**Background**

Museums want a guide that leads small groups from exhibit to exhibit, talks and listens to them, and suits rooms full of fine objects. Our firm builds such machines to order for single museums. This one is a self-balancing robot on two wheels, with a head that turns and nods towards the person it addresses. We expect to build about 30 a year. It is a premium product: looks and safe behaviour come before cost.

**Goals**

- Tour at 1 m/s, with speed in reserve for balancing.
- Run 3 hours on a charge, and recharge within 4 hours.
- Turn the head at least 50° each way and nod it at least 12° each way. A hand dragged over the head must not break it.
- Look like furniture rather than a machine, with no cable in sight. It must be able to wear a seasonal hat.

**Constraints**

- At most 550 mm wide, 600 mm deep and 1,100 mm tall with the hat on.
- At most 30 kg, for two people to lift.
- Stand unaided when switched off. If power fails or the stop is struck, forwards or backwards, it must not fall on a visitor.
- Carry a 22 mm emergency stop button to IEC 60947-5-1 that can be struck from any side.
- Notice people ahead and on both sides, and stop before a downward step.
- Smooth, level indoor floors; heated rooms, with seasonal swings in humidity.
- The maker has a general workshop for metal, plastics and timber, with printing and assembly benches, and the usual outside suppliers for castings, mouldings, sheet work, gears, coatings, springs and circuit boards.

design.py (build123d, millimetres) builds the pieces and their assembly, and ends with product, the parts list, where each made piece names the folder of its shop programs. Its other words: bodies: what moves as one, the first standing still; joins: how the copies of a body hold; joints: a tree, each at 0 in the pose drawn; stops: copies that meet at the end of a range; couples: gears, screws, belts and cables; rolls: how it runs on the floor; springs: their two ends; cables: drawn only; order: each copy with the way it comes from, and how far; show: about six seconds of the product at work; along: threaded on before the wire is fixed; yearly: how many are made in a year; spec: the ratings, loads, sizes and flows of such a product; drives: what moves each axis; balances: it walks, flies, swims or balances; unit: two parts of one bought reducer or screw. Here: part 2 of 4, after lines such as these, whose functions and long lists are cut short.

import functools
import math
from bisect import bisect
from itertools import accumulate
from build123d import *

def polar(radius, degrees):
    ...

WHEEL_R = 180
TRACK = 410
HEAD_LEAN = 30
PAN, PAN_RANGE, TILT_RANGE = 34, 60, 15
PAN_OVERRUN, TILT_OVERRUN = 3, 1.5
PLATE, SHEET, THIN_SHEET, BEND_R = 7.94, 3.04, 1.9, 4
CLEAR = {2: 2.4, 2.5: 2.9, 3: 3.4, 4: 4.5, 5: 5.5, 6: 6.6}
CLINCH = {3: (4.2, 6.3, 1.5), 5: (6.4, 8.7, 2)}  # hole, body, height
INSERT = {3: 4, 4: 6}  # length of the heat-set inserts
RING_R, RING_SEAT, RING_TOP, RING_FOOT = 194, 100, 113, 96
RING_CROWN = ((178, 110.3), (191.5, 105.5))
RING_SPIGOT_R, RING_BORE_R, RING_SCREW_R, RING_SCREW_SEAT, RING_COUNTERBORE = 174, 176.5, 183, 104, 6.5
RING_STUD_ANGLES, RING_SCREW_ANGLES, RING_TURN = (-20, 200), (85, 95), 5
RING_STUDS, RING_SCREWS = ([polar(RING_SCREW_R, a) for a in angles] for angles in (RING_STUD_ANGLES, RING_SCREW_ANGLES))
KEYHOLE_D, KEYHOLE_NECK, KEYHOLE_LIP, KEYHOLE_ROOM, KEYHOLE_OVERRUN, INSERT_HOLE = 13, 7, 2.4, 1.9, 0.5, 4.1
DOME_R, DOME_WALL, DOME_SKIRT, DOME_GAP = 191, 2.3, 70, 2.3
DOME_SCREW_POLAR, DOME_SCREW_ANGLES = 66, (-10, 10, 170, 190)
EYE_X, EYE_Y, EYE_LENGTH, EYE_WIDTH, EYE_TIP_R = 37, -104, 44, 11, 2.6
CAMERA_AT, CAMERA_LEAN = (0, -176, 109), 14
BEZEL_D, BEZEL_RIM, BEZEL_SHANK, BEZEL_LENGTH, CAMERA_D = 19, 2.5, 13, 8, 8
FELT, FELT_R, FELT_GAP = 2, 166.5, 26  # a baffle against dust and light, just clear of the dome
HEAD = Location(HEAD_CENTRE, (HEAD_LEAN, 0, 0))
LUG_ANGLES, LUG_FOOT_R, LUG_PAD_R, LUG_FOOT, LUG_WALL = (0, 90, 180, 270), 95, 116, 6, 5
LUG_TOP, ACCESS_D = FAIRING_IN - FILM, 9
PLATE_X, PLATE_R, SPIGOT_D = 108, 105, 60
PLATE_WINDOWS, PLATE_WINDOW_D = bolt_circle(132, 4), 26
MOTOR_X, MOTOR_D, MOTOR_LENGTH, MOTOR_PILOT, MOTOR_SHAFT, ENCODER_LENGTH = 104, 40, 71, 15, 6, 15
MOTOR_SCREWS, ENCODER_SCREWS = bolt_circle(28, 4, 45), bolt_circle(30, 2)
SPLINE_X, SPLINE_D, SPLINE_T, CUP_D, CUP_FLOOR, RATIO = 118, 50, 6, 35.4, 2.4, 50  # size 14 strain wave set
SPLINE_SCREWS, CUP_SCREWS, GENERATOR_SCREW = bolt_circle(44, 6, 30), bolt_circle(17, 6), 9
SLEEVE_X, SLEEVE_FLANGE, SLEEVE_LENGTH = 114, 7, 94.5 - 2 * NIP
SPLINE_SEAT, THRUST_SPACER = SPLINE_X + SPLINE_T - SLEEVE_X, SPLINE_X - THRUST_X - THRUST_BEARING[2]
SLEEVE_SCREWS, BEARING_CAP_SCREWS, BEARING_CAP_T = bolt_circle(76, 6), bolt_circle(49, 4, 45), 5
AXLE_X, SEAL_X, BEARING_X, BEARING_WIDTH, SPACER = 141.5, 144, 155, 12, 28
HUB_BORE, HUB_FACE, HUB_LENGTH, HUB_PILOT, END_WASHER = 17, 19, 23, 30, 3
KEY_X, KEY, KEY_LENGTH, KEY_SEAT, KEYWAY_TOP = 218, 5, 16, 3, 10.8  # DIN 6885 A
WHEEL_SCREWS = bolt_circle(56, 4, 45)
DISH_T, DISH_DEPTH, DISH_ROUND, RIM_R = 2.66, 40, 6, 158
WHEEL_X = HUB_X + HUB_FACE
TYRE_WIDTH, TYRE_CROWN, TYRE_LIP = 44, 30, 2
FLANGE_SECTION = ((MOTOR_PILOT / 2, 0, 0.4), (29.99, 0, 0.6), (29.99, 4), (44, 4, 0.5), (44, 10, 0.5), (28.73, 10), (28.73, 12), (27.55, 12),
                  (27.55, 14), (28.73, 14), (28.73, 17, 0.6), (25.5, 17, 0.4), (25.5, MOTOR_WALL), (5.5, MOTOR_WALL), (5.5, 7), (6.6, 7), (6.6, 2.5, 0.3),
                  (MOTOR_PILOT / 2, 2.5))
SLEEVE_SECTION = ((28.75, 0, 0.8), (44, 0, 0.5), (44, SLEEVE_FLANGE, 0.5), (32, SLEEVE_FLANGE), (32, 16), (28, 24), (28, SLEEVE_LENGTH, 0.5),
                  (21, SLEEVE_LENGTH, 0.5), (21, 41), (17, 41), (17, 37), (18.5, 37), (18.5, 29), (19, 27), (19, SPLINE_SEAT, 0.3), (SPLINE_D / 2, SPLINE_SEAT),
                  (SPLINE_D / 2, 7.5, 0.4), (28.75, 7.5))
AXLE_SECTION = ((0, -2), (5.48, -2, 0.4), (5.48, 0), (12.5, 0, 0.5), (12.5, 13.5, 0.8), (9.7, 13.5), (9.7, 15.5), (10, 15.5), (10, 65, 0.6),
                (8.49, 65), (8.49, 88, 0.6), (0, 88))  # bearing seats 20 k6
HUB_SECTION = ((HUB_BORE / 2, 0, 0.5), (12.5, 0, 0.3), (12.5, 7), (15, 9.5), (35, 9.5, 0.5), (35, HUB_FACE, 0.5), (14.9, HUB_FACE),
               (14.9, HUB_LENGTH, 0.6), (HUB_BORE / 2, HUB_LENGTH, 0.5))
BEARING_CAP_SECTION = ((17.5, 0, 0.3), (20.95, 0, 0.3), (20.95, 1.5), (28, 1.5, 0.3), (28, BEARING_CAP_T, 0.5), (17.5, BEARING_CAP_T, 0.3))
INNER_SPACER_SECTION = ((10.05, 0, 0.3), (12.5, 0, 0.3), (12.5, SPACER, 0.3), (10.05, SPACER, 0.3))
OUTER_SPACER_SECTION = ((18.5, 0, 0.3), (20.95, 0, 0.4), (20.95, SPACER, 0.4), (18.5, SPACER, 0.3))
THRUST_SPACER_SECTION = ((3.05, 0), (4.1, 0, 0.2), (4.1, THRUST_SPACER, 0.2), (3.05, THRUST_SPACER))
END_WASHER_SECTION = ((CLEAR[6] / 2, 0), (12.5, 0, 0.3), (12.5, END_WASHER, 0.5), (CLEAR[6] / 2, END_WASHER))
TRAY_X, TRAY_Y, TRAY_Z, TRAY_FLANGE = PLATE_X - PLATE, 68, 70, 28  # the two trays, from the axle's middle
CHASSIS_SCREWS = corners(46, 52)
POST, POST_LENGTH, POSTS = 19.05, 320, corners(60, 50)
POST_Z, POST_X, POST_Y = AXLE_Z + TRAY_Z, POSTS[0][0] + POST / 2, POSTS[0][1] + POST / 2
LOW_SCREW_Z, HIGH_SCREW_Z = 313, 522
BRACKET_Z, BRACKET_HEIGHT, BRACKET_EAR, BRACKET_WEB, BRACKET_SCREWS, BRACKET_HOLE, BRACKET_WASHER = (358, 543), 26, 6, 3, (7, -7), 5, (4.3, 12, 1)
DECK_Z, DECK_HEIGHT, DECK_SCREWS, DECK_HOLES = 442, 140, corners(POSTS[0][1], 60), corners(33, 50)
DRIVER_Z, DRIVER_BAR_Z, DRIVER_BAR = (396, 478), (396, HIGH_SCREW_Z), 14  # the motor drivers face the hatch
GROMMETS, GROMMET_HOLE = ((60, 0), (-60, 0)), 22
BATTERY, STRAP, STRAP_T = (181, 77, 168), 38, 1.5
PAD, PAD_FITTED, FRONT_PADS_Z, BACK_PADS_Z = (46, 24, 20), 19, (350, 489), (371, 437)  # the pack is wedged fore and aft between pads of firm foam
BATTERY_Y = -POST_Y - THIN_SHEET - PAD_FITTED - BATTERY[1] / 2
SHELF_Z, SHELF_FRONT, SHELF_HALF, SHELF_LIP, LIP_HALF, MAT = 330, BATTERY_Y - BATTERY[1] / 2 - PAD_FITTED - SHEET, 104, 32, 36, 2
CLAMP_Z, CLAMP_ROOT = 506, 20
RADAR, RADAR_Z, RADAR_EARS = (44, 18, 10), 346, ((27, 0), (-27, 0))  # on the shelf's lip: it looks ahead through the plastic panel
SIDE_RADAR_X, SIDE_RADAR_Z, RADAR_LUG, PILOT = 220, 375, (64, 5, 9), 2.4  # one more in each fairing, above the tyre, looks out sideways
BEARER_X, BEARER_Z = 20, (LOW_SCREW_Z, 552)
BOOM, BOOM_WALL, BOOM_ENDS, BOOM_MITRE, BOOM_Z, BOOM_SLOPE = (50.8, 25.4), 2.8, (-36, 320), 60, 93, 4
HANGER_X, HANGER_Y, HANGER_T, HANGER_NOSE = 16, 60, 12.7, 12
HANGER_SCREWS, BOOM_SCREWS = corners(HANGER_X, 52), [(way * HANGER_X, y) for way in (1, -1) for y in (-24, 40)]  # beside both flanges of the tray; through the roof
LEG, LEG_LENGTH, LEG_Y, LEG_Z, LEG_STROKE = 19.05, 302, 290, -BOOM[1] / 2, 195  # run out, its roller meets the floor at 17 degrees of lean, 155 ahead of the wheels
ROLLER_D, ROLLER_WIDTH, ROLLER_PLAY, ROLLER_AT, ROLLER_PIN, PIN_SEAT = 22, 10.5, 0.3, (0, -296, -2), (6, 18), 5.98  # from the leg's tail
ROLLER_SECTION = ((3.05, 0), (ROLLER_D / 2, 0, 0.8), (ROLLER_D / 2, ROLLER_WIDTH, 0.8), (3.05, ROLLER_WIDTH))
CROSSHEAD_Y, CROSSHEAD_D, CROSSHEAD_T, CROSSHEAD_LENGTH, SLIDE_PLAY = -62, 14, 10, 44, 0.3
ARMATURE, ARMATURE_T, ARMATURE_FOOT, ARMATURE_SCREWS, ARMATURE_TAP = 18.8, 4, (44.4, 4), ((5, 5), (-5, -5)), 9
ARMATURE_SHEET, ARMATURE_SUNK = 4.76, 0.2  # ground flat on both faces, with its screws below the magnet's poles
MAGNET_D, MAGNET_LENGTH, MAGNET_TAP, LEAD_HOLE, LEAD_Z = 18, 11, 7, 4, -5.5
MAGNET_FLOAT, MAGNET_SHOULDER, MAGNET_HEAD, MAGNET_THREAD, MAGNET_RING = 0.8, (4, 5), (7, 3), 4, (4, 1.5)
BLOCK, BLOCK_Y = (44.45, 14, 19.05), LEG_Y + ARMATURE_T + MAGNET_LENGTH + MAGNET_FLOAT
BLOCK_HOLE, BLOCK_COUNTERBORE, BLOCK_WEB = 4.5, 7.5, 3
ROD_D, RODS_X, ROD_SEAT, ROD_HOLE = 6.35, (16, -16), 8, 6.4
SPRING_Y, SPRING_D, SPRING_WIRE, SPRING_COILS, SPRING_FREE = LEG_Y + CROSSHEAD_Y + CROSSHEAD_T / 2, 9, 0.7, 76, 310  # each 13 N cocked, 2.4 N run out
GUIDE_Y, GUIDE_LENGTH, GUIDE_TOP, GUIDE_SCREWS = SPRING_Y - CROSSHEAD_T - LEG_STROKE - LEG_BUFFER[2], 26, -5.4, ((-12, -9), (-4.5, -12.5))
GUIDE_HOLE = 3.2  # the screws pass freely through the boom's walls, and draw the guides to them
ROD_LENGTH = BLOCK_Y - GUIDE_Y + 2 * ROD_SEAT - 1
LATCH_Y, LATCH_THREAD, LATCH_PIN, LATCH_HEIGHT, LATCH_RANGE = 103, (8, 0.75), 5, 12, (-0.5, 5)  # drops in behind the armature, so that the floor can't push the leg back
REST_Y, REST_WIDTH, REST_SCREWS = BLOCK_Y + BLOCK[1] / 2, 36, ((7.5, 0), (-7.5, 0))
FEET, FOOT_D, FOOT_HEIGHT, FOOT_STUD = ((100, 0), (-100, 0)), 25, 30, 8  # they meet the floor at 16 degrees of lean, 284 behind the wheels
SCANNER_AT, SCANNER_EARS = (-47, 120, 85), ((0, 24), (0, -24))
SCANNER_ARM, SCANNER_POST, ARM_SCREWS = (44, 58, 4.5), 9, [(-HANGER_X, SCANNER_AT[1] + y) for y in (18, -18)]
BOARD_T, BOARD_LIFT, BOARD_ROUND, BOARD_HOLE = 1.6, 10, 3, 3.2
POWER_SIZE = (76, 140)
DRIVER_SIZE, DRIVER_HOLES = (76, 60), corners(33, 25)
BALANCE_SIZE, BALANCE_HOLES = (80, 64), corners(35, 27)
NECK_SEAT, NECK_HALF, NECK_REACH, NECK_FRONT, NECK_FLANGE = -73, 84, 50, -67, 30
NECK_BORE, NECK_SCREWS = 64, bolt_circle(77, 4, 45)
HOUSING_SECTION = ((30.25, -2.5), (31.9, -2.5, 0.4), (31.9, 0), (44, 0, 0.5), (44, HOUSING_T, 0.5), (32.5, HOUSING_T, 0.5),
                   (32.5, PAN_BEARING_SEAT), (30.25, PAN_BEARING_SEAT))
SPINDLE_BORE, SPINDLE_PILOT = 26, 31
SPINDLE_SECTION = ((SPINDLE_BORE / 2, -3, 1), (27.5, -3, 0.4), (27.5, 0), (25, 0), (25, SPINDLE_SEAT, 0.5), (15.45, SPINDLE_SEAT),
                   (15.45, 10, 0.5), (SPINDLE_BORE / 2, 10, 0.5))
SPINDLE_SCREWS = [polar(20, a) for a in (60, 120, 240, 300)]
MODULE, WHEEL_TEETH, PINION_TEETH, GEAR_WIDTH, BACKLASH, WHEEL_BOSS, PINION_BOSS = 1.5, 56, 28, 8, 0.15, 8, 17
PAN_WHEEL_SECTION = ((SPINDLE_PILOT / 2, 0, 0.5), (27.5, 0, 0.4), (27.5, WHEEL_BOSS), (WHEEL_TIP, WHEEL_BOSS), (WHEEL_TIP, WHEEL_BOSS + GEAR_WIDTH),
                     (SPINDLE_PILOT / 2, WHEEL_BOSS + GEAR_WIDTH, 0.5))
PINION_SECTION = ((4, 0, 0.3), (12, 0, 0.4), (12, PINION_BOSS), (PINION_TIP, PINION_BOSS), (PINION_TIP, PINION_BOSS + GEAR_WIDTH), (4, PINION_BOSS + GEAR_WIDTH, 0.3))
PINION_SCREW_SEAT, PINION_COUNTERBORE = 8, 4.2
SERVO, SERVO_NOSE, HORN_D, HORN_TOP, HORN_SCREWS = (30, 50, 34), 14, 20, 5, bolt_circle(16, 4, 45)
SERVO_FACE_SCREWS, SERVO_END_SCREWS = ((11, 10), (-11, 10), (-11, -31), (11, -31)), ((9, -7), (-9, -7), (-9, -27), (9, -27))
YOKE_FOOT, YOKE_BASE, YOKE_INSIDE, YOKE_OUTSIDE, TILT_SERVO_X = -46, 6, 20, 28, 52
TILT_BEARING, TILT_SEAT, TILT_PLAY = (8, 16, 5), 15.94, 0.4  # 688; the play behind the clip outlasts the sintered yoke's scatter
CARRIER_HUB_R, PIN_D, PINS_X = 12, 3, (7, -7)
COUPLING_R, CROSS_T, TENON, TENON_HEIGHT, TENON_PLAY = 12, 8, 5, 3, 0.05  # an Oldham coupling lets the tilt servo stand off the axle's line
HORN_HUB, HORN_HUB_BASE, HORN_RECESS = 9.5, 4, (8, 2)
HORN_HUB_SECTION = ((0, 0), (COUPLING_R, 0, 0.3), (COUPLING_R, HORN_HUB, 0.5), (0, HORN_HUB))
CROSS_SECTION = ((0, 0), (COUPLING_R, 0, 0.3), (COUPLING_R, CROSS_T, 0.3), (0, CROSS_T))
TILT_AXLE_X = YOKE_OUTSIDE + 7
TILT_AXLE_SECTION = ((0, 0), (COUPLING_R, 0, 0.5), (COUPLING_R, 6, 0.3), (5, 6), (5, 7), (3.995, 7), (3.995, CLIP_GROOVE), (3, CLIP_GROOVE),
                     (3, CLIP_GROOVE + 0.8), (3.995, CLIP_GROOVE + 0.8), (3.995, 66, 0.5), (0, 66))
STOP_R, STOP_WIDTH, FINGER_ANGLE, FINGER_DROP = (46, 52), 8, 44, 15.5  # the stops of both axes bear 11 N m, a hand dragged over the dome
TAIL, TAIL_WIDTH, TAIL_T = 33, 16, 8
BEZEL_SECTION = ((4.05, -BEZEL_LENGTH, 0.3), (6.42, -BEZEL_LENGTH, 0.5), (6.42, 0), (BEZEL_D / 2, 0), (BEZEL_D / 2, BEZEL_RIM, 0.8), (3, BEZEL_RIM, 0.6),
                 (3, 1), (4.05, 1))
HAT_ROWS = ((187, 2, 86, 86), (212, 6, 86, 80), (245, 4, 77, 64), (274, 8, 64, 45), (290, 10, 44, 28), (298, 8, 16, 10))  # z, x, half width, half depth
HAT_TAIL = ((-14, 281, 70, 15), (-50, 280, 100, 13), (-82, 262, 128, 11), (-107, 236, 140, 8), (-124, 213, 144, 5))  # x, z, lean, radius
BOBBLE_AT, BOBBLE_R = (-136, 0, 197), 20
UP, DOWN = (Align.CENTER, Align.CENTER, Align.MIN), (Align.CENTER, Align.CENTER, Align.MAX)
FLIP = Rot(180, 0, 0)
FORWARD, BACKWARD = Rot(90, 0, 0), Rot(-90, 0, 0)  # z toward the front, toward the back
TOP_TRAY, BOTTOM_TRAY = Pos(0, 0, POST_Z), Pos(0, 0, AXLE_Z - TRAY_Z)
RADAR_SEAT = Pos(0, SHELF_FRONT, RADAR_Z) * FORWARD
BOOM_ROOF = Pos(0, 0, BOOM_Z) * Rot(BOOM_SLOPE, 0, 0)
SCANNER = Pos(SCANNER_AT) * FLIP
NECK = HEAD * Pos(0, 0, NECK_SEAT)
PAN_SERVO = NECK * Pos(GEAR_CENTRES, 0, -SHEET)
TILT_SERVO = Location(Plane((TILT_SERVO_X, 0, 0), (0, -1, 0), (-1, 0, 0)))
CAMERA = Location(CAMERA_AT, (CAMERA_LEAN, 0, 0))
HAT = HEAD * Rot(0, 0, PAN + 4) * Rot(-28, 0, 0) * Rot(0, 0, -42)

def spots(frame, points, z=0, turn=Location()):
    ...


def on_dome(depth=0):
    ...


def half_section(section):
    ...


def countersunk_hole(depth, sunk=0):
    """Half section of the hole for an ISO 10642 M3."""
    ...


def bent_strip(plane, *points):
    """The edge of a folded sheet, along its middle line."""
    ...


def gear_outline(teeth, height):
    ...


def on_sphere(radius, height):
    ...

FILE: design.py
def ring_section():
    room = DOME_R + DOME_GAP
    with BuildSketch(Plane.XZ) as half:
        with BuildLine():
            socket = RadiusArc(on_sphere(room, RING_FOOT), on_sphere(room, RING_TOP - 1.5), -room)
            lip = Line(socket @ 1, ((socket @ 1).X, RING_TOP))
            crown = ThreePointArc(lip @ 1, *RING_CROWN)
            edge = TangentArc(crown @ 1, (RING_R, RING_SEAT + 2), tangent=crown % 1)
            Polyline(edge @ 1, (RING_R, RING_SEAT), (RING_SPIGOT_R, RING_SEAT), (RING_SPIGOT_R, RING_FOOT), socket @ 0)
        make_face()
    return half.sketch


KEYHOLE_MOUTHS, KEYHOLE_ENDS = ([polar(RING_SCREW_R, a + turn) for a in RING_STUD_ANGLES] for turn in (-RING_TURN, KEYHOLE_OVERRUN))


def make_ring():
    with BuildPart() as ring:
        revolve(ring_section(), Axis.Z)
        with Locations(CAMERA * Pos(0, 0, 5)):
            CounterBoreHole(BEZEL_SHANK / 2, BEZEL_D / 2 + 0.25, 5, 25)
        with Locations(*spots(Location(), RING_SCREWS, RING_TOP)):
            CounterBoreHole(CLEAR[3] / 2, RING_COUNTERBORE / 2, RING_TOP - RING_SCREW_SEAT)
        for end, mouth in zip(KEYHOLE_ENDS, KEYHOLE_MOUTHS):
            middle = (Vector(end) + Vector(mouth)) / 2
            with BuildSketch(Plane.XY.offset(RING_SEAT)):
                SlotCenterPoint(middle, end, KEYHOLE_NECK)
                with Locations(mouth):
                    Circle(KEYHOLE_D / 2)
            extrude(amount=KEYHOLE_LIP, mode=Mode.SUBTRACT)
            with BuildSketch(Plane.XY.offset(RING_SEAT + KEYHOLE_LIP)):
                SlotCenterPoint(middle, end, KEYHOLE_D)
            extrude(amount=KEYHOLE_ROOM, mode=Mode.SUBTRACT)
    return ring.part


def make_bezel():
    with BuildPart() as bezel:
        revolve(half_section(BEZEL_SECTION), Axis.Z)
    return bezel.part


def make_felt_strip():
    with BuildPart() as strip:
        with BuildSketch():
            Circle(RING_SPIGOT_R - 0.5)
            Circle(FELT_R, mode=Mode.SUBTRACT)
            with Locations(CAMERA_AT[:2]):
                Rectangle(FELT_GAP, 40, mode=Mode.SUBTRACT)
        extrude(amount=FELT)
    return strip.part


def dome_sector(radius, degrees):
    with BuildSketch(Plane.XZ) as sector:
        with BuildLine():
            arc = CenterArc((0, 0), radius, 90 - degrees, degrees)
            Polyline(arc @ 1, (0, 0), arc @ 0)
        make_face()
    return sector.sketch


def eye_outline(side, grown=0):
    """A slit that narrows to rounded ends, seen along the pan axis."""
    with BuildSketch() as slit:
        bulge = ((EYE_LENGTH / 2 - EYE_TIP_R) ** 2 / (EYE_WIDTH / 2 - EYE_TIP_R) + EYE_WIDTH / 2 + EYE_TIP_R) / 2
        for way, mode in ((1, Mode.ADD), (-1, Mode.INTERSECT)):
            with Locations((side * EYE_X + way * (bulge - EYE_WIDTH / 2), EYE_Y)):
                Circle(bulge - EYE_TIP_R, mode=mode)
        offset(amount=EYE_TIP_R + grown)
    return slit.sketch


def make_dome():
    with BuildPart() as dome:
        revolve(dome_sector(DOME_R, 80), Axis.Z)
        revolve(dome_sector(DOME_R - DOME_WALL, 85), Axis.Z, mode=Mode.SUBTRACT)
        split(bisect_by=Plane.XY.offset(polar(DOME_R, DOME_SKIRT)[0]))
        for side in (1, -1):
            extrude(eye_outline(side), DOME_R, mode=Mode.SUBTRACT)
        with Locations(*on_dome()):
            Hole(CLEAR[3] / 2, 2 * DOME_WALL)
    return dome.part


def make_eye(side):
    with BuildPart() as eye:
        extrude(eye_outline(side, 5), DOME_R)
        Sphere(DOME_R - DOME_WALL - 0.1, mode=Mode.INTERSECT)
        extrude(eye_outline(side, -0.2), DOME_R)
        Sphere(DOME_R, mode=Mode.INTERSECT)
        Sphere(DOME_R - DOME_WALL - 2, mode=Mode.SUBTRACT)
    return eye.part


def make_hat():
    with BuildPart() as hat:
        for wall, mode in ((0, Mode.ADD), (3, Mode.SUBTRACT)):
            for z, x, width, depth in HAT_ROWS[:len(HAT_ROWS) - bool(wall)]:
                with BuildSketch(Plane.XY.offset(z - wall)):
                    with Locations((x, 0)):
                        Ellipse(width - wall, depth - wall)
            loft(mode=mode)
            if not wall:
                for x, z, lean, radius in HAT_TAIL:
                    with BuildSketch(Plane(Location((x, 0, z), (0, -lean, 0)))):
                        Circle(radius)
                loft()
        with Locations(BOBBLE_AT):
            Sphere(BOBBLE_R, mode=Mode.SUBTRACT)
    return hat.part


def make_hat_trim():
    with BuildPart() as trim:
        with BuildSketch(Plane.XZ):
            with Locations((87, 178)):
                RectangleRounded(17, 24, 7.5, rotation=12)
        revolve(axis=Axis.Z)
        split(bisect_by=Plane.XY.offset(HAT_ROWS[0][0]), keep=Keep.BOTTOM)
        Sphere(DOME_R + 1, mode=Mode.SUBTRACT)
        revolve(HAT.inverse() * HEAD * ring_section(), Axis(HAT.inverse() * HEAD), mode=Mode.SUBTRACT)  # behind, the brim is bedded on the ring
    return trim.part


def make_bobble():
    with BuildPart() as bobble:
        Sphere(BOBBLE_R)
    return bobble.part


# ================================================================ wheel drive
def make_side_plate():
    with BuildPart() as plate:
        with BuildSketch() as outline:
            RegularPolygon(PLATE_R + 1, 8)
            fillet(outline.vertices(), 12)
        extrude(amount=-PLATE)
        CounterSinkHole(SPIGOT_D / 2, SPIGOT_D / 2 + 0.5, counter_sink_angle=90)
        for places, d in ((SLEEVE_SCREWS, 5), (LUG_SCREWS, 4), (CHASSIS_SCREWS, CLEAR[5]), (PLATE_WINDOWS, PLATE_WINDOW_D)):
            with Locations(*places):
                Hole(d / 2)
    return plate.part


LUG_SCREWS = [polar(LUG_FOOT_R, a) for a in LUG_ANGLES]
SPLINE_TAP, BEARING_CAP_TAP, CUP_TAP, END_TAP = 7, 8, 7, 15


def make_motor_flange():
    with BuildPart() as flange:
        revolve(half_section(FLANGE_SECTION), Axis.Z)
        for places, d in ((SLEEVE_SCREWS, CLEAR[5]), (MOTOR_SCREWS, CLEAR[3])):
            with Locations(*places):
                Hole(d / 2)
    return flange.part


def make_sleeve():
    with BuildPart() as sleeve:
        revolve(half_section(SLEEVE_SECTION), Axis.Z)
        with Locations(*SLEEVE_SCREWS):
            Hole(CLEAR[5] / 2)
        with Locations(*spots(Location(), BEARING_CAP_SCREWS, SLEEVE_LENGTH)):
            Hole(1.5, BEARING_CAP_TAP + 1)
        with Locations(*spots(Location(), SPLINE_SCREWS, SPLINE_SEAT)):
            Hole(1.5, SPLINE_TAP + 1)
    return sleeve.part


def key_outline(height):
    with BuildSketch(Plane.YZ.offset(height)) as outline:
        SlotOverall(KEY_LENGTH, KEY, rotation=90)
    return outline.sketch


def make_axle():
    with BuildPart() as axle:
        revolve(half_section(AXLE_SECTION), Axis.Z)
        with Locations(*CUP_SCREWS):
            Hole(2, CUP_TAP + 1.4)
        with Locations((0, 0, AXLE_SECTION[-1][1])):
            Hole(3, END_TAP + 2)
        extrude(Pos(0, 0, KEY_X - AXLE_X) * key_outline(HUB_BORE / 2 - KEY_SEAT), KEY, mode=Mode.SUBTRACT)
    return axle.part


def make_thrust_spacer():
    with BuildPart() as spacer:
        revolve(half_section(THRUST_SPACER_SECTION), Axis.Z)
    return spacer.part


def make_inner_spacer():
    with BuildPart() as spacer:
        revolve(half_section(INNER_SPACER_SECTION), Axis.Z)
    return spacer.part


def make_outer_spacer():
    with BuildPart() as spacer:
        revolve(half_section(OUTER_SPACER_SECTION), Axis.Z)
    return spacer.part


def make_bearing_cap():
    with BuildPart() as cap:
        revolve(half_section(BEARING_CAP_SECTION), Axis.Z)
        with Locations(*BEARING_CAP_SCREWS):
            Hole(CLEAR[3] / 2)
    return cap.part


def make_hub():
    with BuildPart() as hub:
        revolve(half_section(HUB_SECTION), Axis.Z)
        with Locations(*WHEEL_SCREWS):
            Hole(3)
        with BuildSketch():
            Rectangle(KEYWAY_TOP, KEY, align=(Align.MIN, Align.CENTER))
        extrude(amount=HUB_LENGTH, mode=Mode.SUBTRACT)
    return hub.part


def make_end_washer():
    with BuildPart() as washer:
        revolve(half_section(END_WASHER_SECTION), Axis.Z)
    return washer.part


def make_wheel_dish():
    """Its inner face at z = 0, the rim rising toward the bridge."""
    with BuildPart() as dish:
        with BuildSketch(Plane.XZ):
            with BuildLine():
                FilletPolyline((HUB_PILOT / 2, -DISH_T / 2), (RIM_R - DISH_T / 2, -DISH_T / 2), (RIM_R - DISH_T / 2, DISH_DEPTH), radius=DISH_ROUND + DISH_T / 2)
            trace(line_width=DISH_T)
        revolve(axis=Axis.Z)
        with Locations(*WHEEL_SCREWS):
            Hole(CLEAR[6] / 2)
    return dish.part


def tyre_section():
    with BuildSketch(Plane.XZ) as half:
        with Locations((RIM_R - TYRE_LIP, 0)):
            Rectangle(TYRE_CROWN, TYRE_WIDTH, align=(Align.MIN, Align.CENTER))
        with Locations((WHEEL_R - TYRE_CROWN, 0)):
            Circle(TYRE_CROWN, mode=Mode.INTERSECT)
        fillet(half.vertices().group_by(Axis.X)[1], 5)
    return half.sketch


DISH_IN_TYRE = Pos(0, 0, WHEEL_X - TRACK / 2) * FLIP


def make_tyre():
    """Vulcanised onto the blasted and primed rim, with a lip over each of its edges."""
    with BuildPart() as tyre:
        revolve(tyre_section(), Axis.Z)
        add(DISH_IN_TYRE * make_wheel_dish(), mode=Mode.SUBTRACT)
    return tyre.part


# ================================================================ chassis and frame
def tray(way):
    """A pan with four flanges, its outer face at z = 0; the flanges point along way."""
    with BuildPart() as pan:
        for plane, half, width in ((Plane.XZ, TRAY_X, TRAY_Y), (Plane.YZ, TRAY_Y, TRAY_X)):
            edge, floor = half - SHEET / 2, way * SHEET / 2
            strip = bent_strip(plane, (-edge, way * TRAY_FLANGE), (-edge, floor), (edge, floor), (edge, way * TRAY_FLANGE))
            extrude(strip, width - SHEET - BEND_R - 2, both=True)
        with Locations(*[Pos(0, y, way * (TRAY_Z - z)) * Rot(0, 90, 0) for y, z in CHASSIS_SCREWS if z > 0]):
            Hole(CLINCH[5][0] / 2)
    return pan.part


def make_top_tray():
    with BuildPart() as top:
        add(tray(-1))
        for places, d in ((POSTS, CLEAR[5]), (GROMMETS, GROMMET_HOLE), (BALANCE_HOLES, CLINCH[3][0])):
            with Locations(*places):
                Hole(d / 2)
    return top.part


def make_bottom_tray():
    with BuildPart() as bottom:
        add(tray(1))
        with Locations(*HANGER_SCREWS):
            Hole(CLEAR[4] / 2)
    return bottom.part


BOOM_TOP_HOLES = ((BOOM_SCREWS, CLEAR[4]), ([(x, REST_Y + y) for x, y in REST_SCREWS], CLEAR[5]), (ARM_SCREWS, PILOT))
BOOM_BOTTOM_HOLES = ((BOOM_SCREWS[1::2], ACCESS_D),)
GUIDE_SEATS = {side: [Pos(side * BOOM[0] / 2, y, z) * Rot(0, 90 * side, 0) for y, z in GUIDE_SCREWS] for side in (1, -1)}
LEAD_EXIT = Pos(BOOM[0] / 2, BLOCK_Y - MAGNET_FLOAT - MAGNET_LENGTH / 2, LEAD_Z) * Rot(0, 90, 0)
BOOM_SIDE_HOLES = ((GUIDE_SEATS[1] + GUIDE_SEATS[-1], GUIDE_HOLE), ([LEAD_EXIT], LEAD_HOLE))
MITRE = math.tan(math.radians(BOOM_MITRE))


def make_boom():
    """A tube under the bottom tray, its roof at z = 0. It carries the rest behind, and the drop leg slides out of its mitred mouth."""
    (width, height), (front, back) = BOOM, BOOM_ENDS
    with BuildPart() as boom:
        with BuildSketch(Plane.YZ):
            Polygon((front, 0), (front + height * MITRE, -height), (back, -height), (back, 0), align=None)
        extrude(amount=width / 2, both=True)
        with BuildSketch(Plane.XZ):
            with Locations((0, -height / 2)):
                Rectangle(width - 2 * BOOM_WALL, height - 2 * BOOM_WALL)
        extrude(amount=back, both=True, mode=Mode.SUBTRACT)
        for z, holes in ((0, BOOM_TOP_HOLES), (-height, BOOM_BOTTOM_HOLES)):
            for places, d in holes:
                with Locations(*spots(Location(), places, z)):
                    Hole(d / 2, BOOM_WALL + 1)
        for places, d in (*BOOM_SIDE_HOLES, ([(0, LATCH_Y)], LATCH_THREAD[0])):
            with Locations(*places):
                Hole(d / 2, BOOM_WALL + 1)
    return boom.part


HANGER_TAPS = [BOTTOM_TRAY * Pos(0, y) for x, y in HANGER_SCREWS if x > 0] + [BOOM_ROOF * Pos(0, y) * FLIP for x, y in BOOM_SCREWS if x > 0]


def make_boom_hanger():
    """A wedge between tray and boom, which also backs the roof where the drop leg bears on it."""
    top, roof = BOTTOM_TRAY.position.Z, [(y, BOOM_Z + y * math.tan(math.radians(BOOM_SLOPE))) for y in (BOOM_ENDS[0], HANGER_Y)]
    with BuildPart() as hanger:
        with BuildSketch(Plane.YZ):
            Polygon((-HANGER_Y, top), (-HANGER_Y, top - HANGER_NOSE), *roof, (HANGER_Y, top), align=None)
        extrude(amount=HANGER_T / 2, both=True)
        with Locations(*HANGER_TAPS):
            Hole(2)
    return hanger.part


FORK_WIDTH, FORK_END = ROLLER_WIDTH + 2 * ROLLER_PLAY, ROLLER_AT[1] + ROLLER_D / 2
ARMATURE_TAPS = spots(BACKWARD, ARMATURE_SCREWS)


def make_drop_leg():
    """Its tail at y = 0, and a fork for the roller at its tip."""
    with BuildPart() as leg:
        with BuildSketch(Plane.XZ):
            Rectangle(LEG, LEG)
        extrude(amount=LEG_LENGTH)
        with BuildSketch():
            SlotCenterPoint((0, -LEG_LENGTH), (0, FORK_END), FORK_WIDTH)
        extrude(amount=LEG, both=True, mode=Mode.SUBTRACT)
        for place, d in ((ROLLER_AT, PIN_SEAT), ((0, CROSSHEAD_Y, 0), CROSSHEAD_D)):
            with Locations(Pos(place) * Rot(0, 90, 0)):
                Hole(d / 2)
        with Locations(*ARMATURE_TAPS):
            Hole(1.5, ARMATURE_TAP + 1)
    return leg.part


def make_leg_roller():
    with BuildPart() as roller:
        revolve(half_section(ROLLER_SECTION), Axis.Z)
    return roller.part


def make_crosshead():
    """Lies through the leg and slides on both rods, with flats for the springs and the buffers."""
    with BuildPart() as crosshead:
        with BuildSketch(Plane.YZ):
            Circle((CROSSHEAD_D - SLIDE_PLAY) / 2)
        extrude(amount=CROSSHEAD_LENGTH / 2, both=True)
        chamfer(crosshead.edges().filter_by(GeomType.CIRCLE), 0.5)
        with GridLocations(2 * LEG, 2 * CROSSHEAD_T, 2, 2):
            Box(LEG, CROSSHEAD_T, CROSSHEAD_D, mode=Mode.SUBTRACT)
        with Locations(*[Pos(x, 0) * FORWARD for x in RODS_X]):
            Hole(ROD_D / 2 + SLIDE_PLAY)
    return crosshead.part


def make_armature():
    """The magnet holds it; its foot passes under the springs and guides the leg's tail between the boom's walls."""
    with BuildPart() as armature:
        with BuildSketch(Plane.XZ) as outline:
            Rectangle(ARMATURE, ARMATURE)
            with Locations((0, -ARMATURE / 2)):
                Rectangle(*ARMATURE_FOOT, align=(Align.CENTER, Align.MIN))
            fillet(outline.vertices(), 1)
        extrude(amount=-ARMATURE_T)
        for place in spots(BACKWARD, ARMATURE_SCREWS, ARMATURE_T):
            revolve(place * countersunk_hole(ARMATURE_T, ARMATURE_SUNK), Axis(place), mode=Mode.SUBTRACT)
    return armature.part


def make_leg_guide(side):
    """Guides the leg at the boom's mouth, holds a rod's end and backs its buffer."""
    front, floor = GUIDE_Y - GUIDE_LENGTH, BOOM_WALL - BOOM[1] + SLIDE_PLAY
    with BuildPart() as guide:
        with BuildSketch(Plane.YZ.offset(LEG / 2 + SLIDE_PLAY)):
            Polygon((front, GUIDE_TOP), (front, (BOOM_ENDS[0] - front) / MITRE), (BOOM_ENDS[0] - floor * MITRE, floor), (GUIDE_Y, floor), (GUIDE_Y, GUIDE_TOP), align=None)
        extrude(amount=(BOOM[0] - LEG) / 2 - BOOM_WALL - SLIDE_PLAY)
        with Locations(Pos(RODS_X[0], GUIDE_Y, LEG_Z) * BACKWARD):
            CounterSinkHole((ROD_D + SLIDE_PLAY) / 2, ROD_D / 2 + 0.6, ROD_SEAT, 90)
        with Locations(*GUIDE_SEATS[1]):
            Hole(PILOT / 2)
        if side < 0:
            mirror(about=Plane.YZ, mode=Mode.REPLACE)
    return guide.part


BLOCK_FACE = Pos(0, -BLOCK[1] / 2, LEG_Z) * FORWARD
BLOCK_BACK = Pos(0, BLOCK[1] / 2, LEG_Z) * BACKWARD


def make_boom_block():
    """Closes the boom under the rest bar, and carries the magnet and both rods."""
    with BuildPart() as block:
        with Locations((0, 0, -BOOM_WALL)):
            Box(*BLOCK, align=DOWN)
        with Locations(*REST_SCREWS):
            Hole(2.5)
        with Locations(BLOCK_BACK):
            CounterBoreHole(BLOCK_HOLE / 2, BLOCK_COUNTERBORE / 2, BLOCK[1] - BLOCK_WEB)
        with Locations(BLOCK_FACE):
            with Locations(*[(x, 0) for x in RODS_X]):
                Hole(ROD_HOLE / 2, ROD_SEAT)
    return block.part


def make_spring_rod():
    with BuildPart() as rod:
        Cylinder(ROD_D / 2, ROD_LENGTH, align=UP)
    return rod.part


def make_leg_spring():
    with BuildPart() as spring:
        Cylinder(SPRING_D / 2, BLOCK_Y - SPRING_Y, align=UP)
        Hole(SPRING_D / 2 - SPRING_WIRE)
    return spring.part


def make_scanner_arm():
    """Lies on the boom's roof, and holds the scanner level beside it on two posts."""
    ears = spots(BOOM_ROOF.inverse() * SCANNER, SCANNER_EARS)
    with BuildPart() as arm:
        with Locations(*ears):
            Cylinder(SCANNER_POST / 2, BOOM[1], align=DOWN)
        split(bisect_by=Plane.XY, keep=Keep.BOTTOM)
        with BuildSketch():
            with Locations(((SCANNER_AT[0] - HANGER_X) / 2, SCANNER_AT[1])):
                RectangleRounded(*SCANNER_ARM[:2], 4)
        extrude(amount=SCANNER_ARM[2])
        for places, d in ((ears, PILOT), (ARM_SCREWS, CLEAR[3])):
            with Locations(*places):
                Hole(d / 2)
    return arm.part


def make_rest_bar():
    with BuildPart() as bar:
        with BuildSketch():
            SlotCenterPoint((0, 0), FEET[0], REST_WIDTH)
        extrude(amount=PLATE)
        for places, d in ((FEET, 6), (REST_SCREWS, CLEAR[5])):
            with Locations(*places):
                Hole(d / 2)
    return bar.part


POST_TAP = 13
BRACKET_SCREW_Z = [z + step for z in BRACKET_Z for step in BRACKET_SCREWS]
POST_FACE_HOLES = [z - POST_Z for z in sorted({LOW_SCREW_Z, *BRACKET_SCREW_Z, *DRIVER_BAR_Z, HIGH_SCREW_Z})]
POST_SIDE_HOLES = [DECK_Z + z - POST_Z for y, z in DECK_SCREWS if y > 0]


def make_post():
    with BuildPart() as post:
        with BuildSketch():
            Rectangle(POST, POST)
        extrude(amount=POST_LENGTH)
        with Locations((0, 0, 0), (0, 0, POST_LENGTH)):
            Hole(2.5, POST_TAP + 1.6)
        with Locations(*[Pos(0, 0, z) * FORWARD for z in POST_FACE_HOLES], *[Pos(0, 0, z) * Rot(0, 90, 0) for z in POST_SIDE_HOLES]):
            Hole(2)
    return post.part


def make_side_deck():
    with BuildPart() as deck:
        with BuildSketch():
            RectangleRounded(2 * POST_Y, DECK_HEIGHT, 4)
            with GridLocations(0, 20, 1, 5):
                SlotOverall(48, 10, mode=Mode.SUBTRACT)
        extrude(amount=THIN_SHEET)
        for places, d in ((DECK_SCREWS, CLEAR[4]), (DECK_HOLES, CLINCH[3][0])):
            with Locations(*places):
                Hole(d / 2)
    return deck.part


DRIVER_STANDOFFS = [(v, z + u) for z in DRIVER_Z for u, v in DRIVER_HOLES]
DRIVER_DECK_SCREWS = [(x, z) for z in DRIVER_BAR_Z for x, _ in POSTS[:2]]


def make_driver_deck():
    low, high = DRIVER_Z[0] - DRIVER_SIZE[0] / 2, DRIVER_BAR_Z[1]
    with BuildPart() as deck:
        with BuildSketch() as outline:
            with Locations((0, (low + high) / 2)):
                Rectangle(DRIVER_SIZE[1] + 4, high - low)
            with Locations(*[(0, z) for z in DRIVER_BAR_Z]):
                Rectangle(2 * POST_X - 2, DRIVER_BAR)
            fillet(outline.vertices(), 3)
            with Locations(*[(0, z) for z in DRIVER_Z]):
                RectangleRounded(32, 46, 6, mode=Mode.SUBTRACT)
        extrude(amount=THIN_SHEET)
        for places, d in ((DRIVER_DECK_SCREWS, CLEAR[4]), (DRIVER_STANDOFFS, CLINCH[3][0])):
            with Locations(*places):
                Hole(d / 2)
    return deck.part


def make_battery_shelf():
    back, floor, front = -POST_Y - SHEET / 2, SHELF_Z + SHEET / 2, SHELF_FRONT + SHEET / 2
    with BuildPart() as shelf:
        extrude(bent_strip(Plane.YZ, (back, LOW_SCREW_Z - 10), (back, floor), (BATTERY_Y, floor)), POST_X, both=True)
        extrude(bent_strip(Plane.YZ, (BATTERY_Y, floor), (front, floor), (front, SHELF_Z + SHELF_LIP)), LIP_HALF, both=True)
        with BuildSketch(Plane.XY.offset(SHELF_Z)):
            with Locations((0, BATTERY_Y)):
                RectangleRounded(2 * SHELF_HALF, BATTERY[1], 6)
        extrude(amount=SHEET)
        with BuildSketch(Plane.XY.offset(SHELF_Z)):
            with Locations((0, BATTERY_Y)), GridLocations(BATTERY[0] + 4, 0, 2, 1):
                RectangleRounded(4, STRAP + 1, 0.5)
        extrude(amount=SHEET, mode=Mode.SUBTRACT)
        with Locations(*[Pos(way * x, back, LOW_SCREW_Z) * FORWARD for x in (BEARER_X, POSTS[0][0]) for way in (1, -1)]):
            Hole(CLEAR[4] / 2, SHEET)
        with Locations(*spots(RADAR_SEAT, RADAR_EARS)):
            Hole(CLINCH[3][0] / 2, SHEET)
    return shelf.part


def make_battery_mat():
    with BuildPart() as mat:
        with BuildSketch():
            RectangleRounded(BATTERY[0] - 5, BATTERY[1] - 5, 6)
        extrude(amount=MAT)
    return mat.part


def make_battery_clamp():
    """Reaches over the pack from the front posts, and hooks down ahead of it."""
    back, roof, front = -POST_Y - THIN_SHEET - SHEET / 2, CLAMP_Z + SHEET / 2, SHELF_FRONT + SHEET / 2
    with BuildPart() as clamp:
        extrude(bent_strip(Plane.YZ, (back, HIGH_SCREW_Z + DRIVER_BAR / 2), (back, roof), (back - CLAMP_ROOT, roof)), POST_X, both=True)
        extrude(bent_strip(Plane.YZ, (back - CLAMP_ROOT, roof), (front, roof), (front, FRONT_PADS_Z[1] - PAD[1] / 2)), LIP_HALF, both=True)
        fillet(clamp.edges().filter_by(Axis.Z).filter_by(lambda edge: abs(edge.center().Y - back + CLAMP_ROOT) < 0.01), 6)
        with Locations(*[Pos(x, back, z) * FORWARD for x, z in DRIVER_DECK_SCREWS[2:]]):
            Hole(CLEAR[4] / 2, SHEET)
    return clamp.part


def make_battery_pad():
    with BuildPart() as pad:
        with BuildSketch():
            RectangleRounded(*PAD[:2], 3)
        extrude(amount=PAD[2])
    return pad.part


def board(size, holes):
    with BuildPart() as blank:
        with BuildSketch():
            RectangleRounded(*size, BOARD_ROUND)
        extrude(amount=BOARD_T)
        with Locations(*holes):
            Hole(BOARD_HOLE / 2)
    return blank.part


def make_power_board():
    return board(POWER_SIZE, DECK_HOLES)


def make_driver_board():
    return board(DRIVER_SIZE, DRIVER_HOLES)


def make_balance_board():
    return board(BALANCE_SIZE, BALANCE_HOLES)

# ================================================================ neck
def make_head_deck():
    """Lies on the posts, and is bent up behind them square to the pan axis."""
    level, front = POST_Z + POST_LENGTH + SHEET / 2, NECK_FRONT + SHEET / 2
    end = (NECK * Pos(0, NECK_REACH, -SHEET / 2)).position
    fold = end.Y - (end.Z - level) / math.tan(math.radians(HEAD_LEAN))
    with BuildPart() as deck:
        extrude(bent_strip(Plane.YZ, (front, level - NECK_FLANGE), (front, level), (fold, level), (end.Y, end.Z)), NECK_HALF, both=True)
        with Locations(*[(way * (NECK_HALF + 2 * BEARER_X), NECK_FRONT + SHEET + BEND_R, level) for way in (1, -1)]):
            Box(2 * NECK_HALF, 20, 3 * NECK_FLANGE, align=(Align.CENTER, Align.MAX, Align.CENTER), mode=Mode.SUBTRACT)
        fillet(deck.edges().filter_by(lambda edge: abs(edge.length - SHEET) < 0.01 and abs(edge.center().X) > NECK_HALF - 1), 5)
        with BuildSketch(Plane.XY.offset(level)):
            RectangleRounded(84, 76, 14)
        extrude(amount=SHEET, both=True, mode=Mode.SUBTRACT)
        with Locations(*spots(Location(), POSTS, level)):
            Hole(CLEAR[5] / 2, SHEET)
        with Locations(*[Pos(way * BEARER_X, front, BEARER_Z[1]) * FORWARD for way in (1, -1)]):
            Hole(CLEAR[4] / 2, SHEET)
        for frame, places, d in ((NECK, [(0, 0)], NECK_BORE), (NECK, NECK_SCREWS, CLINCH[3][0]), (PAN_SERVO, [(0, 0)], HORN_D + 1), (PAN_SERVO, SERVO_FACE_SCREWS, CLEAR[2.5])):
            with Locations(*spots(frame, places)):
                Hole(d / 2, SHEET + 1)
    return deck.part


def make_pan_housing():
    with BuildPart() as housing:
        revolve(half_section(HOUSING_SECTION), Axis.Z)
        with Locations(*NECK_SCREWS):
            Hole(CLEAR[3] / 2)
    return housing.part


def make_bearing_clamp():
    """Holds the pan bearing's outer ring; its two ears are the pan stops."""
    ear = PAN_RANGE + PAN_OVERRUN + FINGER_ANGLE / 2 + math.degrees(math.asin(STOP_WIDTH / 2 / STOP_R[0]))
    with BuildPart() as clamp:
        with BuildSketch():
            Circle(44)
            for way in (1, -1):
                with PolarLocations(STOP_R[0], 1, 180 + way * ear):
                    RectangleRounded(2 * (STOP_R[1] - STOP_R[0]) + 2, STOP_WIDTH, 1)
            Circle(30.25, mode=Mode.SUBTRACT)
        extrude(amount=SHEET)
        with Locations(*NECK_SCREWS):
            Hole(CLEAR[3] / 2)
    return clamp.part


def make_spindle():
    with BuildPart() as spindle:
        revolve(half_section(SPINDLE_SECTION), Axis.Z)
        with Locations(*SPINDLE_SCREWS):
            Hole(1.5)
    return spindle.part


def make_pan_wheel():
    with BuildPart() as wheel:
        extrude(gear_outline(WHEEL_TEETH, WHEEL_BOSS), GEAR_WIDTH)
        revolve(half_section(((0, 0), *PAN_WHEEL_SECTION[1:3], (0, WHEEL_BOSS))), Axis.Z)
        revolve(half_section(((0, 0), (SPINDLE_PILOT / 2 + 0.5, 0), (SPINDLE_PILOT / 2, 0.5), (SPINDLE_PILOT / 2, 15.5), (SPINDLE_PILOT / 2 + 0.5, 16), (0, 16))), Axis.Z, mode=Mode.SUBTRACT)
        with Locations(*SPINDLE_SCREWS):
            Hole(CLEAR[3] / 2)
    return wheel.part


def make_pan_pinion():
    with BuildPart() as pinion:
        extrude(gear_outline(PINION_TEETH, PINION_BOSS), GEAR_WIDTH)
        revolve(half_section(((0, 0), *PINION_SECTION[1:3], (0, PINION_BOSS))), Axis.Z)
        Hole(PINION_SECTION[0][0])
        with Locations(*spots(Location(), HORN_SCREWS, PINION_BOSS + GEAR_WIDTH)):
            CounterBoreHole(CLEAR[2] / 2, PINION_COUNTERBORE / 2, PINION_BOSS + GEAR_WIDTH - PINION_SCREW_SEAT)
    return pinion.part


SERVO_SHELF = SERVO_NOSE - SERVO[1]
YOKE_SERVO_SCREWS = [TILT_SERVO * Pos(x, SERVO_SHELF - 4, z) * FORWARD for x, z in SERVO_END_SCREWS]
YOKE_SEATS = [Rot(0, 90 * way, 0) * Pos(0, 0, YOKE_OUTSIDE) for way in (1, -1)]


def make_yoke():
    floor = YOKE_FOOT + YOKE_BASE
    upright, aside = polar(1, TILT_RANGE + TILT_OVERRUN)
    flank = [((TAIL_WIDTH / 2 - z * aside) / upright, z) for z in (floor, floor / 2)]  # where a tail's side lies at the stop
    finger = ((30, floor), (30, YOKE_FOOT), (STOP_R[0], YOKE_FOOT), (STOP_R[0], YOKE_FOOT - FINGER_DROP), (STOP_R[1], YOKE_FOOT - FINGER_DROP), (STOP_R[1], floor))
    with BuildPart() as yoke:
        with BuildSketch(Plane.XY.offset(YOKE_FOOT)):
            Circle(38)
        extrude(amount=YOKE_BASE)
        with BuildSketch(Plane.XY.offset(YOKE_FOOT)):
            Circle(SPINDLE_PILOT / 2 - 0.15)
        extrude(amount=-3)
        revolve(Rot(0, 0, 180 - FINGER_ANGLE / 2) * half_section(finger), Axis.Z, FINGER_ANGLE)  # meets the pan stops
        with BuildSketch(Plane.YZ.offset(YOKE_INSIDE), Plane.YZ.offset(-YOKE_OUTSIDE)):
            Polygon((-19, floor), (19, floor), (13, 0), (-13, 0), align=None)
            Circle(13)
        extrude(amount=YOKE_OUTSIDE - YOKE_INSIDE)
        with BuildSketch(Plane.YZ.offset(YOKE_INSIDE - 6.5), Plane.YZ.offset(-YOKE_INSIDE - 4)):  # tilt stops
            Polygon((flank[1][0] + 6, floor / 2), *flank[::-1], (29, floor), align=None)
            mirror(about=Plane.YZ)
        extrude(amount=10.5)
        with BuildSketch(Plane.YZ.offset(YOKE_INSIDE), Plane.YZ.offset(-YOKE_INSIDE - 4)):  # webs from the stops to the cheeks
            Polygon((-flank[0][0], floor), *flank, (-flank[1][0], floor / 2), align=None)
        extrude(amount=4)
        with BuildSketch(Plane.XZ):  # shelf for the tilt servo
            Polygon((YOKE_OUTSIDE, floor), (YOKE_OUTSIDE, SERVO_SHELF), (TILT_SERVO_X + SERVO[2], SERVO_SHELF), (TILT_SERVO_X + SERVO[2], floor), align=None)
        extrude(amount=SERVO[0] / 2, both=True)
        with BuildSketch(Plane.XZ):
            Polygon((30, YOKE_FOOT + 1), (30, floor), (TILT_SERVO_X + SERVO[2], floor), (45, YOKE_FOOT + 1), align=None)
        extrude(amount=4, both=True)
        with Locations(*YOKE_SEATS):
            CounterBoreHole(6.5, TILT_SEAT / 2, TILT_BEARING[2], YOKE_OUTSIDE)
        with Locations((0, 0, YOKE_FOOT)):
            Hole(SPINDLE_BORE / 2, YOKE_BASE)
            with Locations(*SPINDLE_SCREWS):
                Hole(CLEAR[3] / 2, YOKE_BASE)
        with Locations(*YOKE_SERVO_SCREWS):
            Hole(CLEAR[2.5] / 2, 4)
    return yoke.part


def tenon_waste(height):
    """What is milled off a coupling's hub, on both sides of its tenon along x."""
    with BuildSketch(Plane.XY.offset(height)) as waste:
        Circle(COUPLING_R + 1)
        Rectangle(3 * COUPLING_R, TENON - TENON_PLAY, mode=Mode.SUBTRACT)
    return waste.sketch


def make_horn_hub():
    with BuildPart() as hub:
        revolve(half_section(HORN_HUB_SECTION), Axis.Z)
        extrude(tenon_waste(HORN_HUB_BASE), HORN_HUB, mode=Mode.SUBTRACT)
        Hole(HORN_RECESS[0] / 2, HORN_RECESS[1])
        with Locations(*HORN_SCREWS):
            Hole(CLEAR[2] / 2)
    return hub.part


def make_coupling_cross():
    with BuildPart() as cross:
        revolve(half_section(CROSS_SECTION), Axis.Z)
        with Locations(Rot(0, 0, 90) * Pos(0, 0, CROSS_T), Location()):
            Box(3 * COUPLING_R, TENON, 2 * TENON_HEIGHT, mode=Mode.SUBTRACT)
    return cross.part


def make_tilt_axle():
    with BuildPart() as axle:
        revolve(half_section(TILT_AXLE_SECTION), Axis.Z)
        extrude(Rot(0, 0, 90) * tenon_waste(0), TENON_HEIGHT, mode=Mode.SUBTRACT)
        with Locations(*[Pos(0, 0, TILT_AXLE_X + x) * Rot(0, 90, 0) for x in PINS_X]):
            Hole(PIN_D / 2)
    return axle.part


CARRIER_PINS = [Pos(x, -CARRIER_HUB_R, 0) * FORWARD for x in PINS_X]


def make_dome_carrier():
    inside, hub = DOME_R - DOME_WALL, YOKE_INSIDE - 0.5
    tip = polar(inside - 4, 90 - DOME_SCREW_POLAR)
    with BuildPart() as carrier:
        with BuildSketch(Plane.XZ):  # two arms
            Polygon((0, 0), (hub, 0), (hub, 18), (tip[0] + 1, tip[1] - 5), (tip[0] - 3, tip[1] + 4), (0, 35), align=None)
            mirror(about=Plane.YZ)
        extrude(amount=CARRIER_HUB_R, both=True)
        with BuildSketch():  # which taper toward their pads
            Polygon((0, -CARRIER_HUB_R), (hub, -CARRIER_HUB_R), (inside, -6), (inside, 6), (hub, CARRIER_HUB_R), (0, CARRIER_HUB_R), align=None)
            mirror(about=Plane.YZ)
        extrude(amount=inside, mode=Mode.INTERSECT)
        with BuildSketch(Plane.YZ):
            Rectangle(2 * CARRIER_HUB_R, CARRIER_HUB_R, align=(Align.CENTER, Align.MAX))
        extrude(amount=hub, both=True)
        with BuildSketch(Plane.XZ) as pad:
            with BuildLine():
                outer, inner = (CenterArc((0, 0), r, 88 - DOME_SCREW_POLAR, 4) for r in (inside, inside - 6))
                Line(outer @ 0, inner @ 0)
                Line(outer @ 1, inner @ 1)
            make_face()
        for turn in (-13, 167):
            revolve(Rot(0, 0, turn) * pad.sketch, Axis.Z, 26)
        with BuildSketch(Plane.YZ.offset(-hub), Plane.YZ.offset(hub - TAIL_T)):  # the tails between the tilt stops
            Rectangle(TAIL_WIDTH, TAIL, align=(Align.CENTER, Align.MAX))
        extrude(amount=TAIL_T)
        with Locations(Rot(0, 90, 0)):
            Hole(TILT_BEARING[0] / 2 + 0.1, hub)
        with Locations(*CARRIER_PINS):
            Hole(PIN_D / 2, 2 * CARRIER_HUB_R)
        with Locations(*on_dome(DOME_WALL)):
            Hole(2, 7)
    return carrier.part


# ================================================================ standard parts
@functools.cache
def make_round(*section):
    with BuildPart() as piece:
        revolve(half_section(section), Axis.Z)
    return piece.part


def make_tube(bore, outside, top, bottom=0):
    return make_round((bore / 2, bottom), (outside / 2, bottom), (outside / 2, top), (bore / 2, top))


@functools.cache
def make_screw(d, length, kind="cap"):
    """ISO 4762, ISO 7380, ISO 10642 or a pan head tapping screw."""
    r, cap = d / 2, {2: 1.9, 2.5: 2.25, 3: 2.75, 4: 3.5, 5: 4.25, 6: 5}.get(d)
    head = {"cap": ((r, 0), (cap, 0), (cap, d, 0.1 * d), (0, d)), "button": ((r, 0), (0.95 * d, 0), (0.95 * d, 0.08 * d), (0.75 * d, 0.36 * d), (0.38 * d, 0.55 * d), (0, 0.55 * d)),
            "countersunk": ((r, -0.62 * d), (1.12 * d, 0), (0, 0)), "tapping": ((r, 0), (0.95 * d, 0), (0.95 * d, 0.83 * d, 0.3 * d), (0, 0.83 * d))}[kind]
    with BuildPart() as screw:
        revolve(half_section(((0, -length), (r, -length, 0.12 * d), *head)), Axis.Z)
        with BuildSketch(Plane.XY.offset(head[-1][1])):
            RegularPolygon((0.4 if kind == "cap" else 0.32) * d, 6, major_radius=False)
        extrude(amount=-0.4 * d, mode=Mode.SUBTRACT)
    return screw.part


@functools.cache
def make_nut(d, flats, height):
    with BuildPart() as nut:
        with BuildSketch():
            RegularPolygon(flats / 2, 6, major_radius=False)
        extrude(amount=height)
        Hole(d / 2)
    return nut.part


def make_insert(d):
    return make_tube(d, d + 1, 0, -INSERT[d])


def make_clinch_nut(d):
    shank, body, height = CLINCH[d]
    return make_round((d / 2, -0.9), (shank / 2, -0.9), (shank / 2, 0), (body / 2, 0), (body / 2, height), (d / 2, height))


def make_standoff(length):
    return make_tube(3, CLINCH[3][0], length)


def make_grommet():
    r = GROMMET_HOLE / 2
    return make_round((r - 3, -2), (r + 0.2, -2), (r + 1, -0.5), (r + 1, 0), (r, 0), (r, SHEET), (r + 3, SHEET), (r + 3, SHEET + 2, 1), (r - 3, SHEET + 2))


def make_lead_bush():
    r = LEAD_HOLE / 2
    return make_round((1.3, -BOOM_WALL - 1), (r + 0.4, -BOOM_WALL), (r, -BOOM_WALL), (r, 0), (r + 1.5, 0), (r + 1.5, 1.5, 0.5), (1.3, 1.5))


def make_shoulder_screw(shoulder, head_size, length):
    (d, neck), (head_d, head) = shoulder, head_size
    with BuildPart() as stud:
        revolve(half_section(((0, -length), (1.5, -length, 0.35), (1.5, 0), (d / 2, 0), (d / 2, neck), (head_d / 2, neck), (head_d / 2, neck + head, 0.4), (0, neck + head))), Axis.Z)
        with BuildSketch(Plane.XY.offset(neck + head)):
            RegularPolygon(1, 6, major_radius=False)
        extrude(amount=-1.5, mode=Mode.SUBTRACT)
    return stud.part


def make_o_ring(bore, cord):
    with BuildPart() as ring:
        Torus((bore + cord) / 2, cord / 2)
    return ring.part


def make_key():
    with BuildPart() as key:
        extrude(key_outline(HUB_BORE / 2 - KEY_SEAT), KEY)
    return key.part


def make_spring_pin():
    r, length = PIN_D / 2 + 0.03, 2 * CARRIER_HUB_R  # as it sits; free, it is 3.4 across
    with BuildPart() as pin:
        revolve(half_section(((0.9, -length), (r, -length, 0.3), (r, 0, 0.3), (0.9, 0))), Axis.Z)
        Box(PIN_D, 0.3, length, align=(Align.MIN, Align.CENTER, Align.MAX), mode=Mode.SUBTRACT)
    return pin.part


def make_e_clip():
    with BuildPart() as clip:
        with BuildSketch():
            Circle(6)
            Circle(3, mode=Mode.SUBTRACT)
            Rectangle(6, 5.3, align=(Align.MIN, Align.CENTER), mode=Mode.SUBTRACT)
        extrude(amount=0.7)
    return clip.part


# ================================================================ bought units
MOTOR_PLUG, ENCODER_PLUG = (0, MOTOR_D / 2 + 6, -MOTOR_LENGTH + 12), (0, MOTOR_D / 2 + 4, -ENCODER_LENGTH / 2)
SHAFT_END, SHAFT_FLAT, SHAFT_TAP, GENERATOR_HUB, GENERATOR_WASHER = 25.5, 2.5, 9, 12, (3.2, 9, 0.8)


def make_motor_stator():
    with BuildPart() as stator:
        Cylinder(MOTOR_D / 2, MOTOR_LENGTH, align=DOWN)
        Cylinder(MOTOR_PILOT / 2 - 0.01, 2, align=UP)
        with Locations(MOTOR_PLUG):
            Box(12, 8, 10, align=(Align.CENTER, Align.MAX, Align.CENTER))
        with Locations((0, 0, -MOTOR_LENGTH / 2)):
            Cylinder(13.3, MOTOR_LENGTH - 16, mode=Mode.SUBTRACT)
        Hole(MOTOR_SHAFT / 2 + 0.02)
        Hole(5.5, 2)
        with Locations(*MOTOR_SCREWS):
            Hole(1.5, 6)
        with Locations(*spots(Location(), ENCODER_SCREWS, -MOTOR_LENGTH)):
            Hole(1.25, 6)
    return stator.part


def make_motor_rotor():
    with BuildPart() as rotor:
        revolve(half_section(((0, -MOTOR_LENGTH - 10), (MOTOR_SHAFT / 2, -MOTOR_LENGTH - 10), (MOTOR_SHAFT / 2, 8.1 - MOTOR_LENGTH), (13, 8.1 - MOTOR_LENGTH), (13, -8.1),
                              (MOTOR_SHAFT / 2, -8.1), (MOTOR_SHAFT / 2, -1), (4, -1), (4, 2), (MOTOR_SHAFT / 2, 2), (MOTOR_SHAFT / 2, SHAFT_END, 0.4), (0, SHAFT_END))), Axis.Z)
        with Locations((0, 0, SHAFT_END)):
            Hole(1.5, SHAFT_TAP)
        with Locations((SHAFT_FLAT, 0, SHAFT_END)):
            Box(2, MOTOR_SHAFT, 10, align=(Align.MIN, Align.CENTER, Align.MAX), mode=Mode.SUBTRACT)
    return rotor.part


def make_encoder():
    with BuildPart() as encoder:
        Cylinder(19, ENCODER_LENGTH, align=DOWN)
        with Locations(ENCODER_PLUG):
            Box(16, 8, 7, align=(Align.CENTER, Align.MAX, Align.CENTER))
        Hole(MOTOR_SHAFT / 2 + 0.3, 11)
        with Locations(*ENCODER_SCREWS):
            Hole(CLEAR[2.5] / 2)
    return encoder.part


def make_circular_spline():
    with BuildPart() as spline:
        add(make_tube(CUP_D + 0.2, SPLINE_D, SPLINE_T))
        with Locations(*SPLINE_SCREWS):
            Hole(CLEAR[3] / 2)
    return spline.part


def make_flexspline():
    length, r = AXLE_X - SPLINE_X, CUP_D / 2
    with BuildPart() as cup:
        revolve(half_section(((r - 0.4, 0), (r, 0), (r, length - 1), (11.5, length - 1), (11.5, length), (5.5, length), (5.5, length - CUP_FLOOR),
                              (12.2, length - CUP_FLOOR), (12.2, length - 1.4), (r - 0.4, length - 1.4))), Axis.Z)
        with Locations(*CUP_SCREWS):
            Hole(CLEAR[4] / 2)
    return cup.part


def make_wave_generator():
    with BuildPart() as generator:
        revolve(half_section(((MOTOR_SHAFT / 2, 0), (CUP_D / 2 - 0.5, 0), (CUP_D / 2 - 0.5, SPLINE_T, 0.3), (7, SPLINE_T), (7, GENERATOR_HUB), (MOTOR_SHAFT / 2, GENERATOR_HUB))), Axis.Z)
        with Locations(Pos(7, 0, GENERATOR_SCREW) * Rot(0, 90, 0)):
            Hole(1.5, 6)
    return generator.part


SERVO_PLUGS = [Pos(2 - SERVO[0] / 2, y, -24) * Rot(0, -90, 0) for y in (-2, -12, -22)]


def make_servo_case():
    with BuildPart() as case:
        with BuildSketch():
            with Locations((0, SERVO_NOSE - SERVO[1] / 2)):
                RectangleRounded(*SERVO[:2], 2)
        extrude(amount=-SERVO[2])
        with Locations(*SERVO_PLUGS):
            Box(5, 8, 3, align=UP, mode=Mode.SUBTRACT)
        Hole(4.03, 8.1)
        with Locations(*SERVO_FACE_SCREWS, *[Pos(x, SERVO_SHELF, z) * FORWARD for x, z in SERVO_END_SCREWS]):
            Hole(1.25, 5.5)
    return case.part


def make_servo_horn():
    with BuildPart() as horn:
        revolve(half_section(((0, -8), (4, -8), (4, 0.1), (HORN_D / 2, 0.1), (HORN_D / 2, HORN_TOP), (3.98, HORN_TOP), (3.98, HORN_TOP + 1.5, 0.3), (0, HORN_TOP + 1.5))), Axis.Z)
        with Locations(*HORN_SCREWS):
            Hole(1)
    return horn.part


BATTERY_PLUG = (39, BATTERY[1] / 2 + 5, BATTERY[2] - 16)


def make_battery():
    with BuildPart() as battery:
        with BuildSketch():
            RectangleRounded(*BATTERY[:2], 4)
        extrude(amount=BATTERY[2])
        with Locations(BATTERY_PLUG):
            Box(16, 6, 8, align=(Align.CENTER, Align.MAX, Align.CENTER))
    return battery.part


def make_strap():
    height = SHEET + MAT + BATTERY[2]
    with BuildPart() as strap:
        with BuildSketch(Plane.XZ):
            with Locations((0, height / 2)):
                RectangleRounded(BATTERY[0] + 2 * STRAP_T, height + 2 * STRAP_T, STRAP_T)
                Rectangle(BATTERY[0], height, mode=Mode.SUBTRACT)
        extrude(amount=STRAP / 2, both=True)
    return strap.part


COMPUTER = (78, 112, 34)
COMPUTER_PLUGS = {"supply": (-24, -36), "balance": (24, -44), "scanner": (24, -28), "speaker": (-24, -8), "microphone": (-24, 8), "servos": (0, 44), "camera": (24, 44),
                  "radar": (24, -12), "left radar": (24, 4), "right radar": (24, 20)}


def make_computer():
    with BuildPart() as computer:
        with BuildSketch():
            RectangleRounded(*COMPUTER[:2], 4)
        extrude(amount=COMPUTER[2])
        with Locations((0, -8, COMPUTER[2])), GridLocations(6, 0, 5, 1):
            Box(3, 80, 6, align=DOWN, mode=Mode.SUBTRACT)
        with Locations(*spots(Location(), COMPUTER_PLUGS.values(), COMPUTER[2])):
            Box(12, 5, 4, align=DOWN, mode=Mode.SUBTRACT)
        with Locations(*DECK_HOLES):
            Hole(1.5, 6)
    return computer.part


SCANNER_PLUG = Rot(0, 0, 90) * Pos(0, 16, 7) * BACKWARD
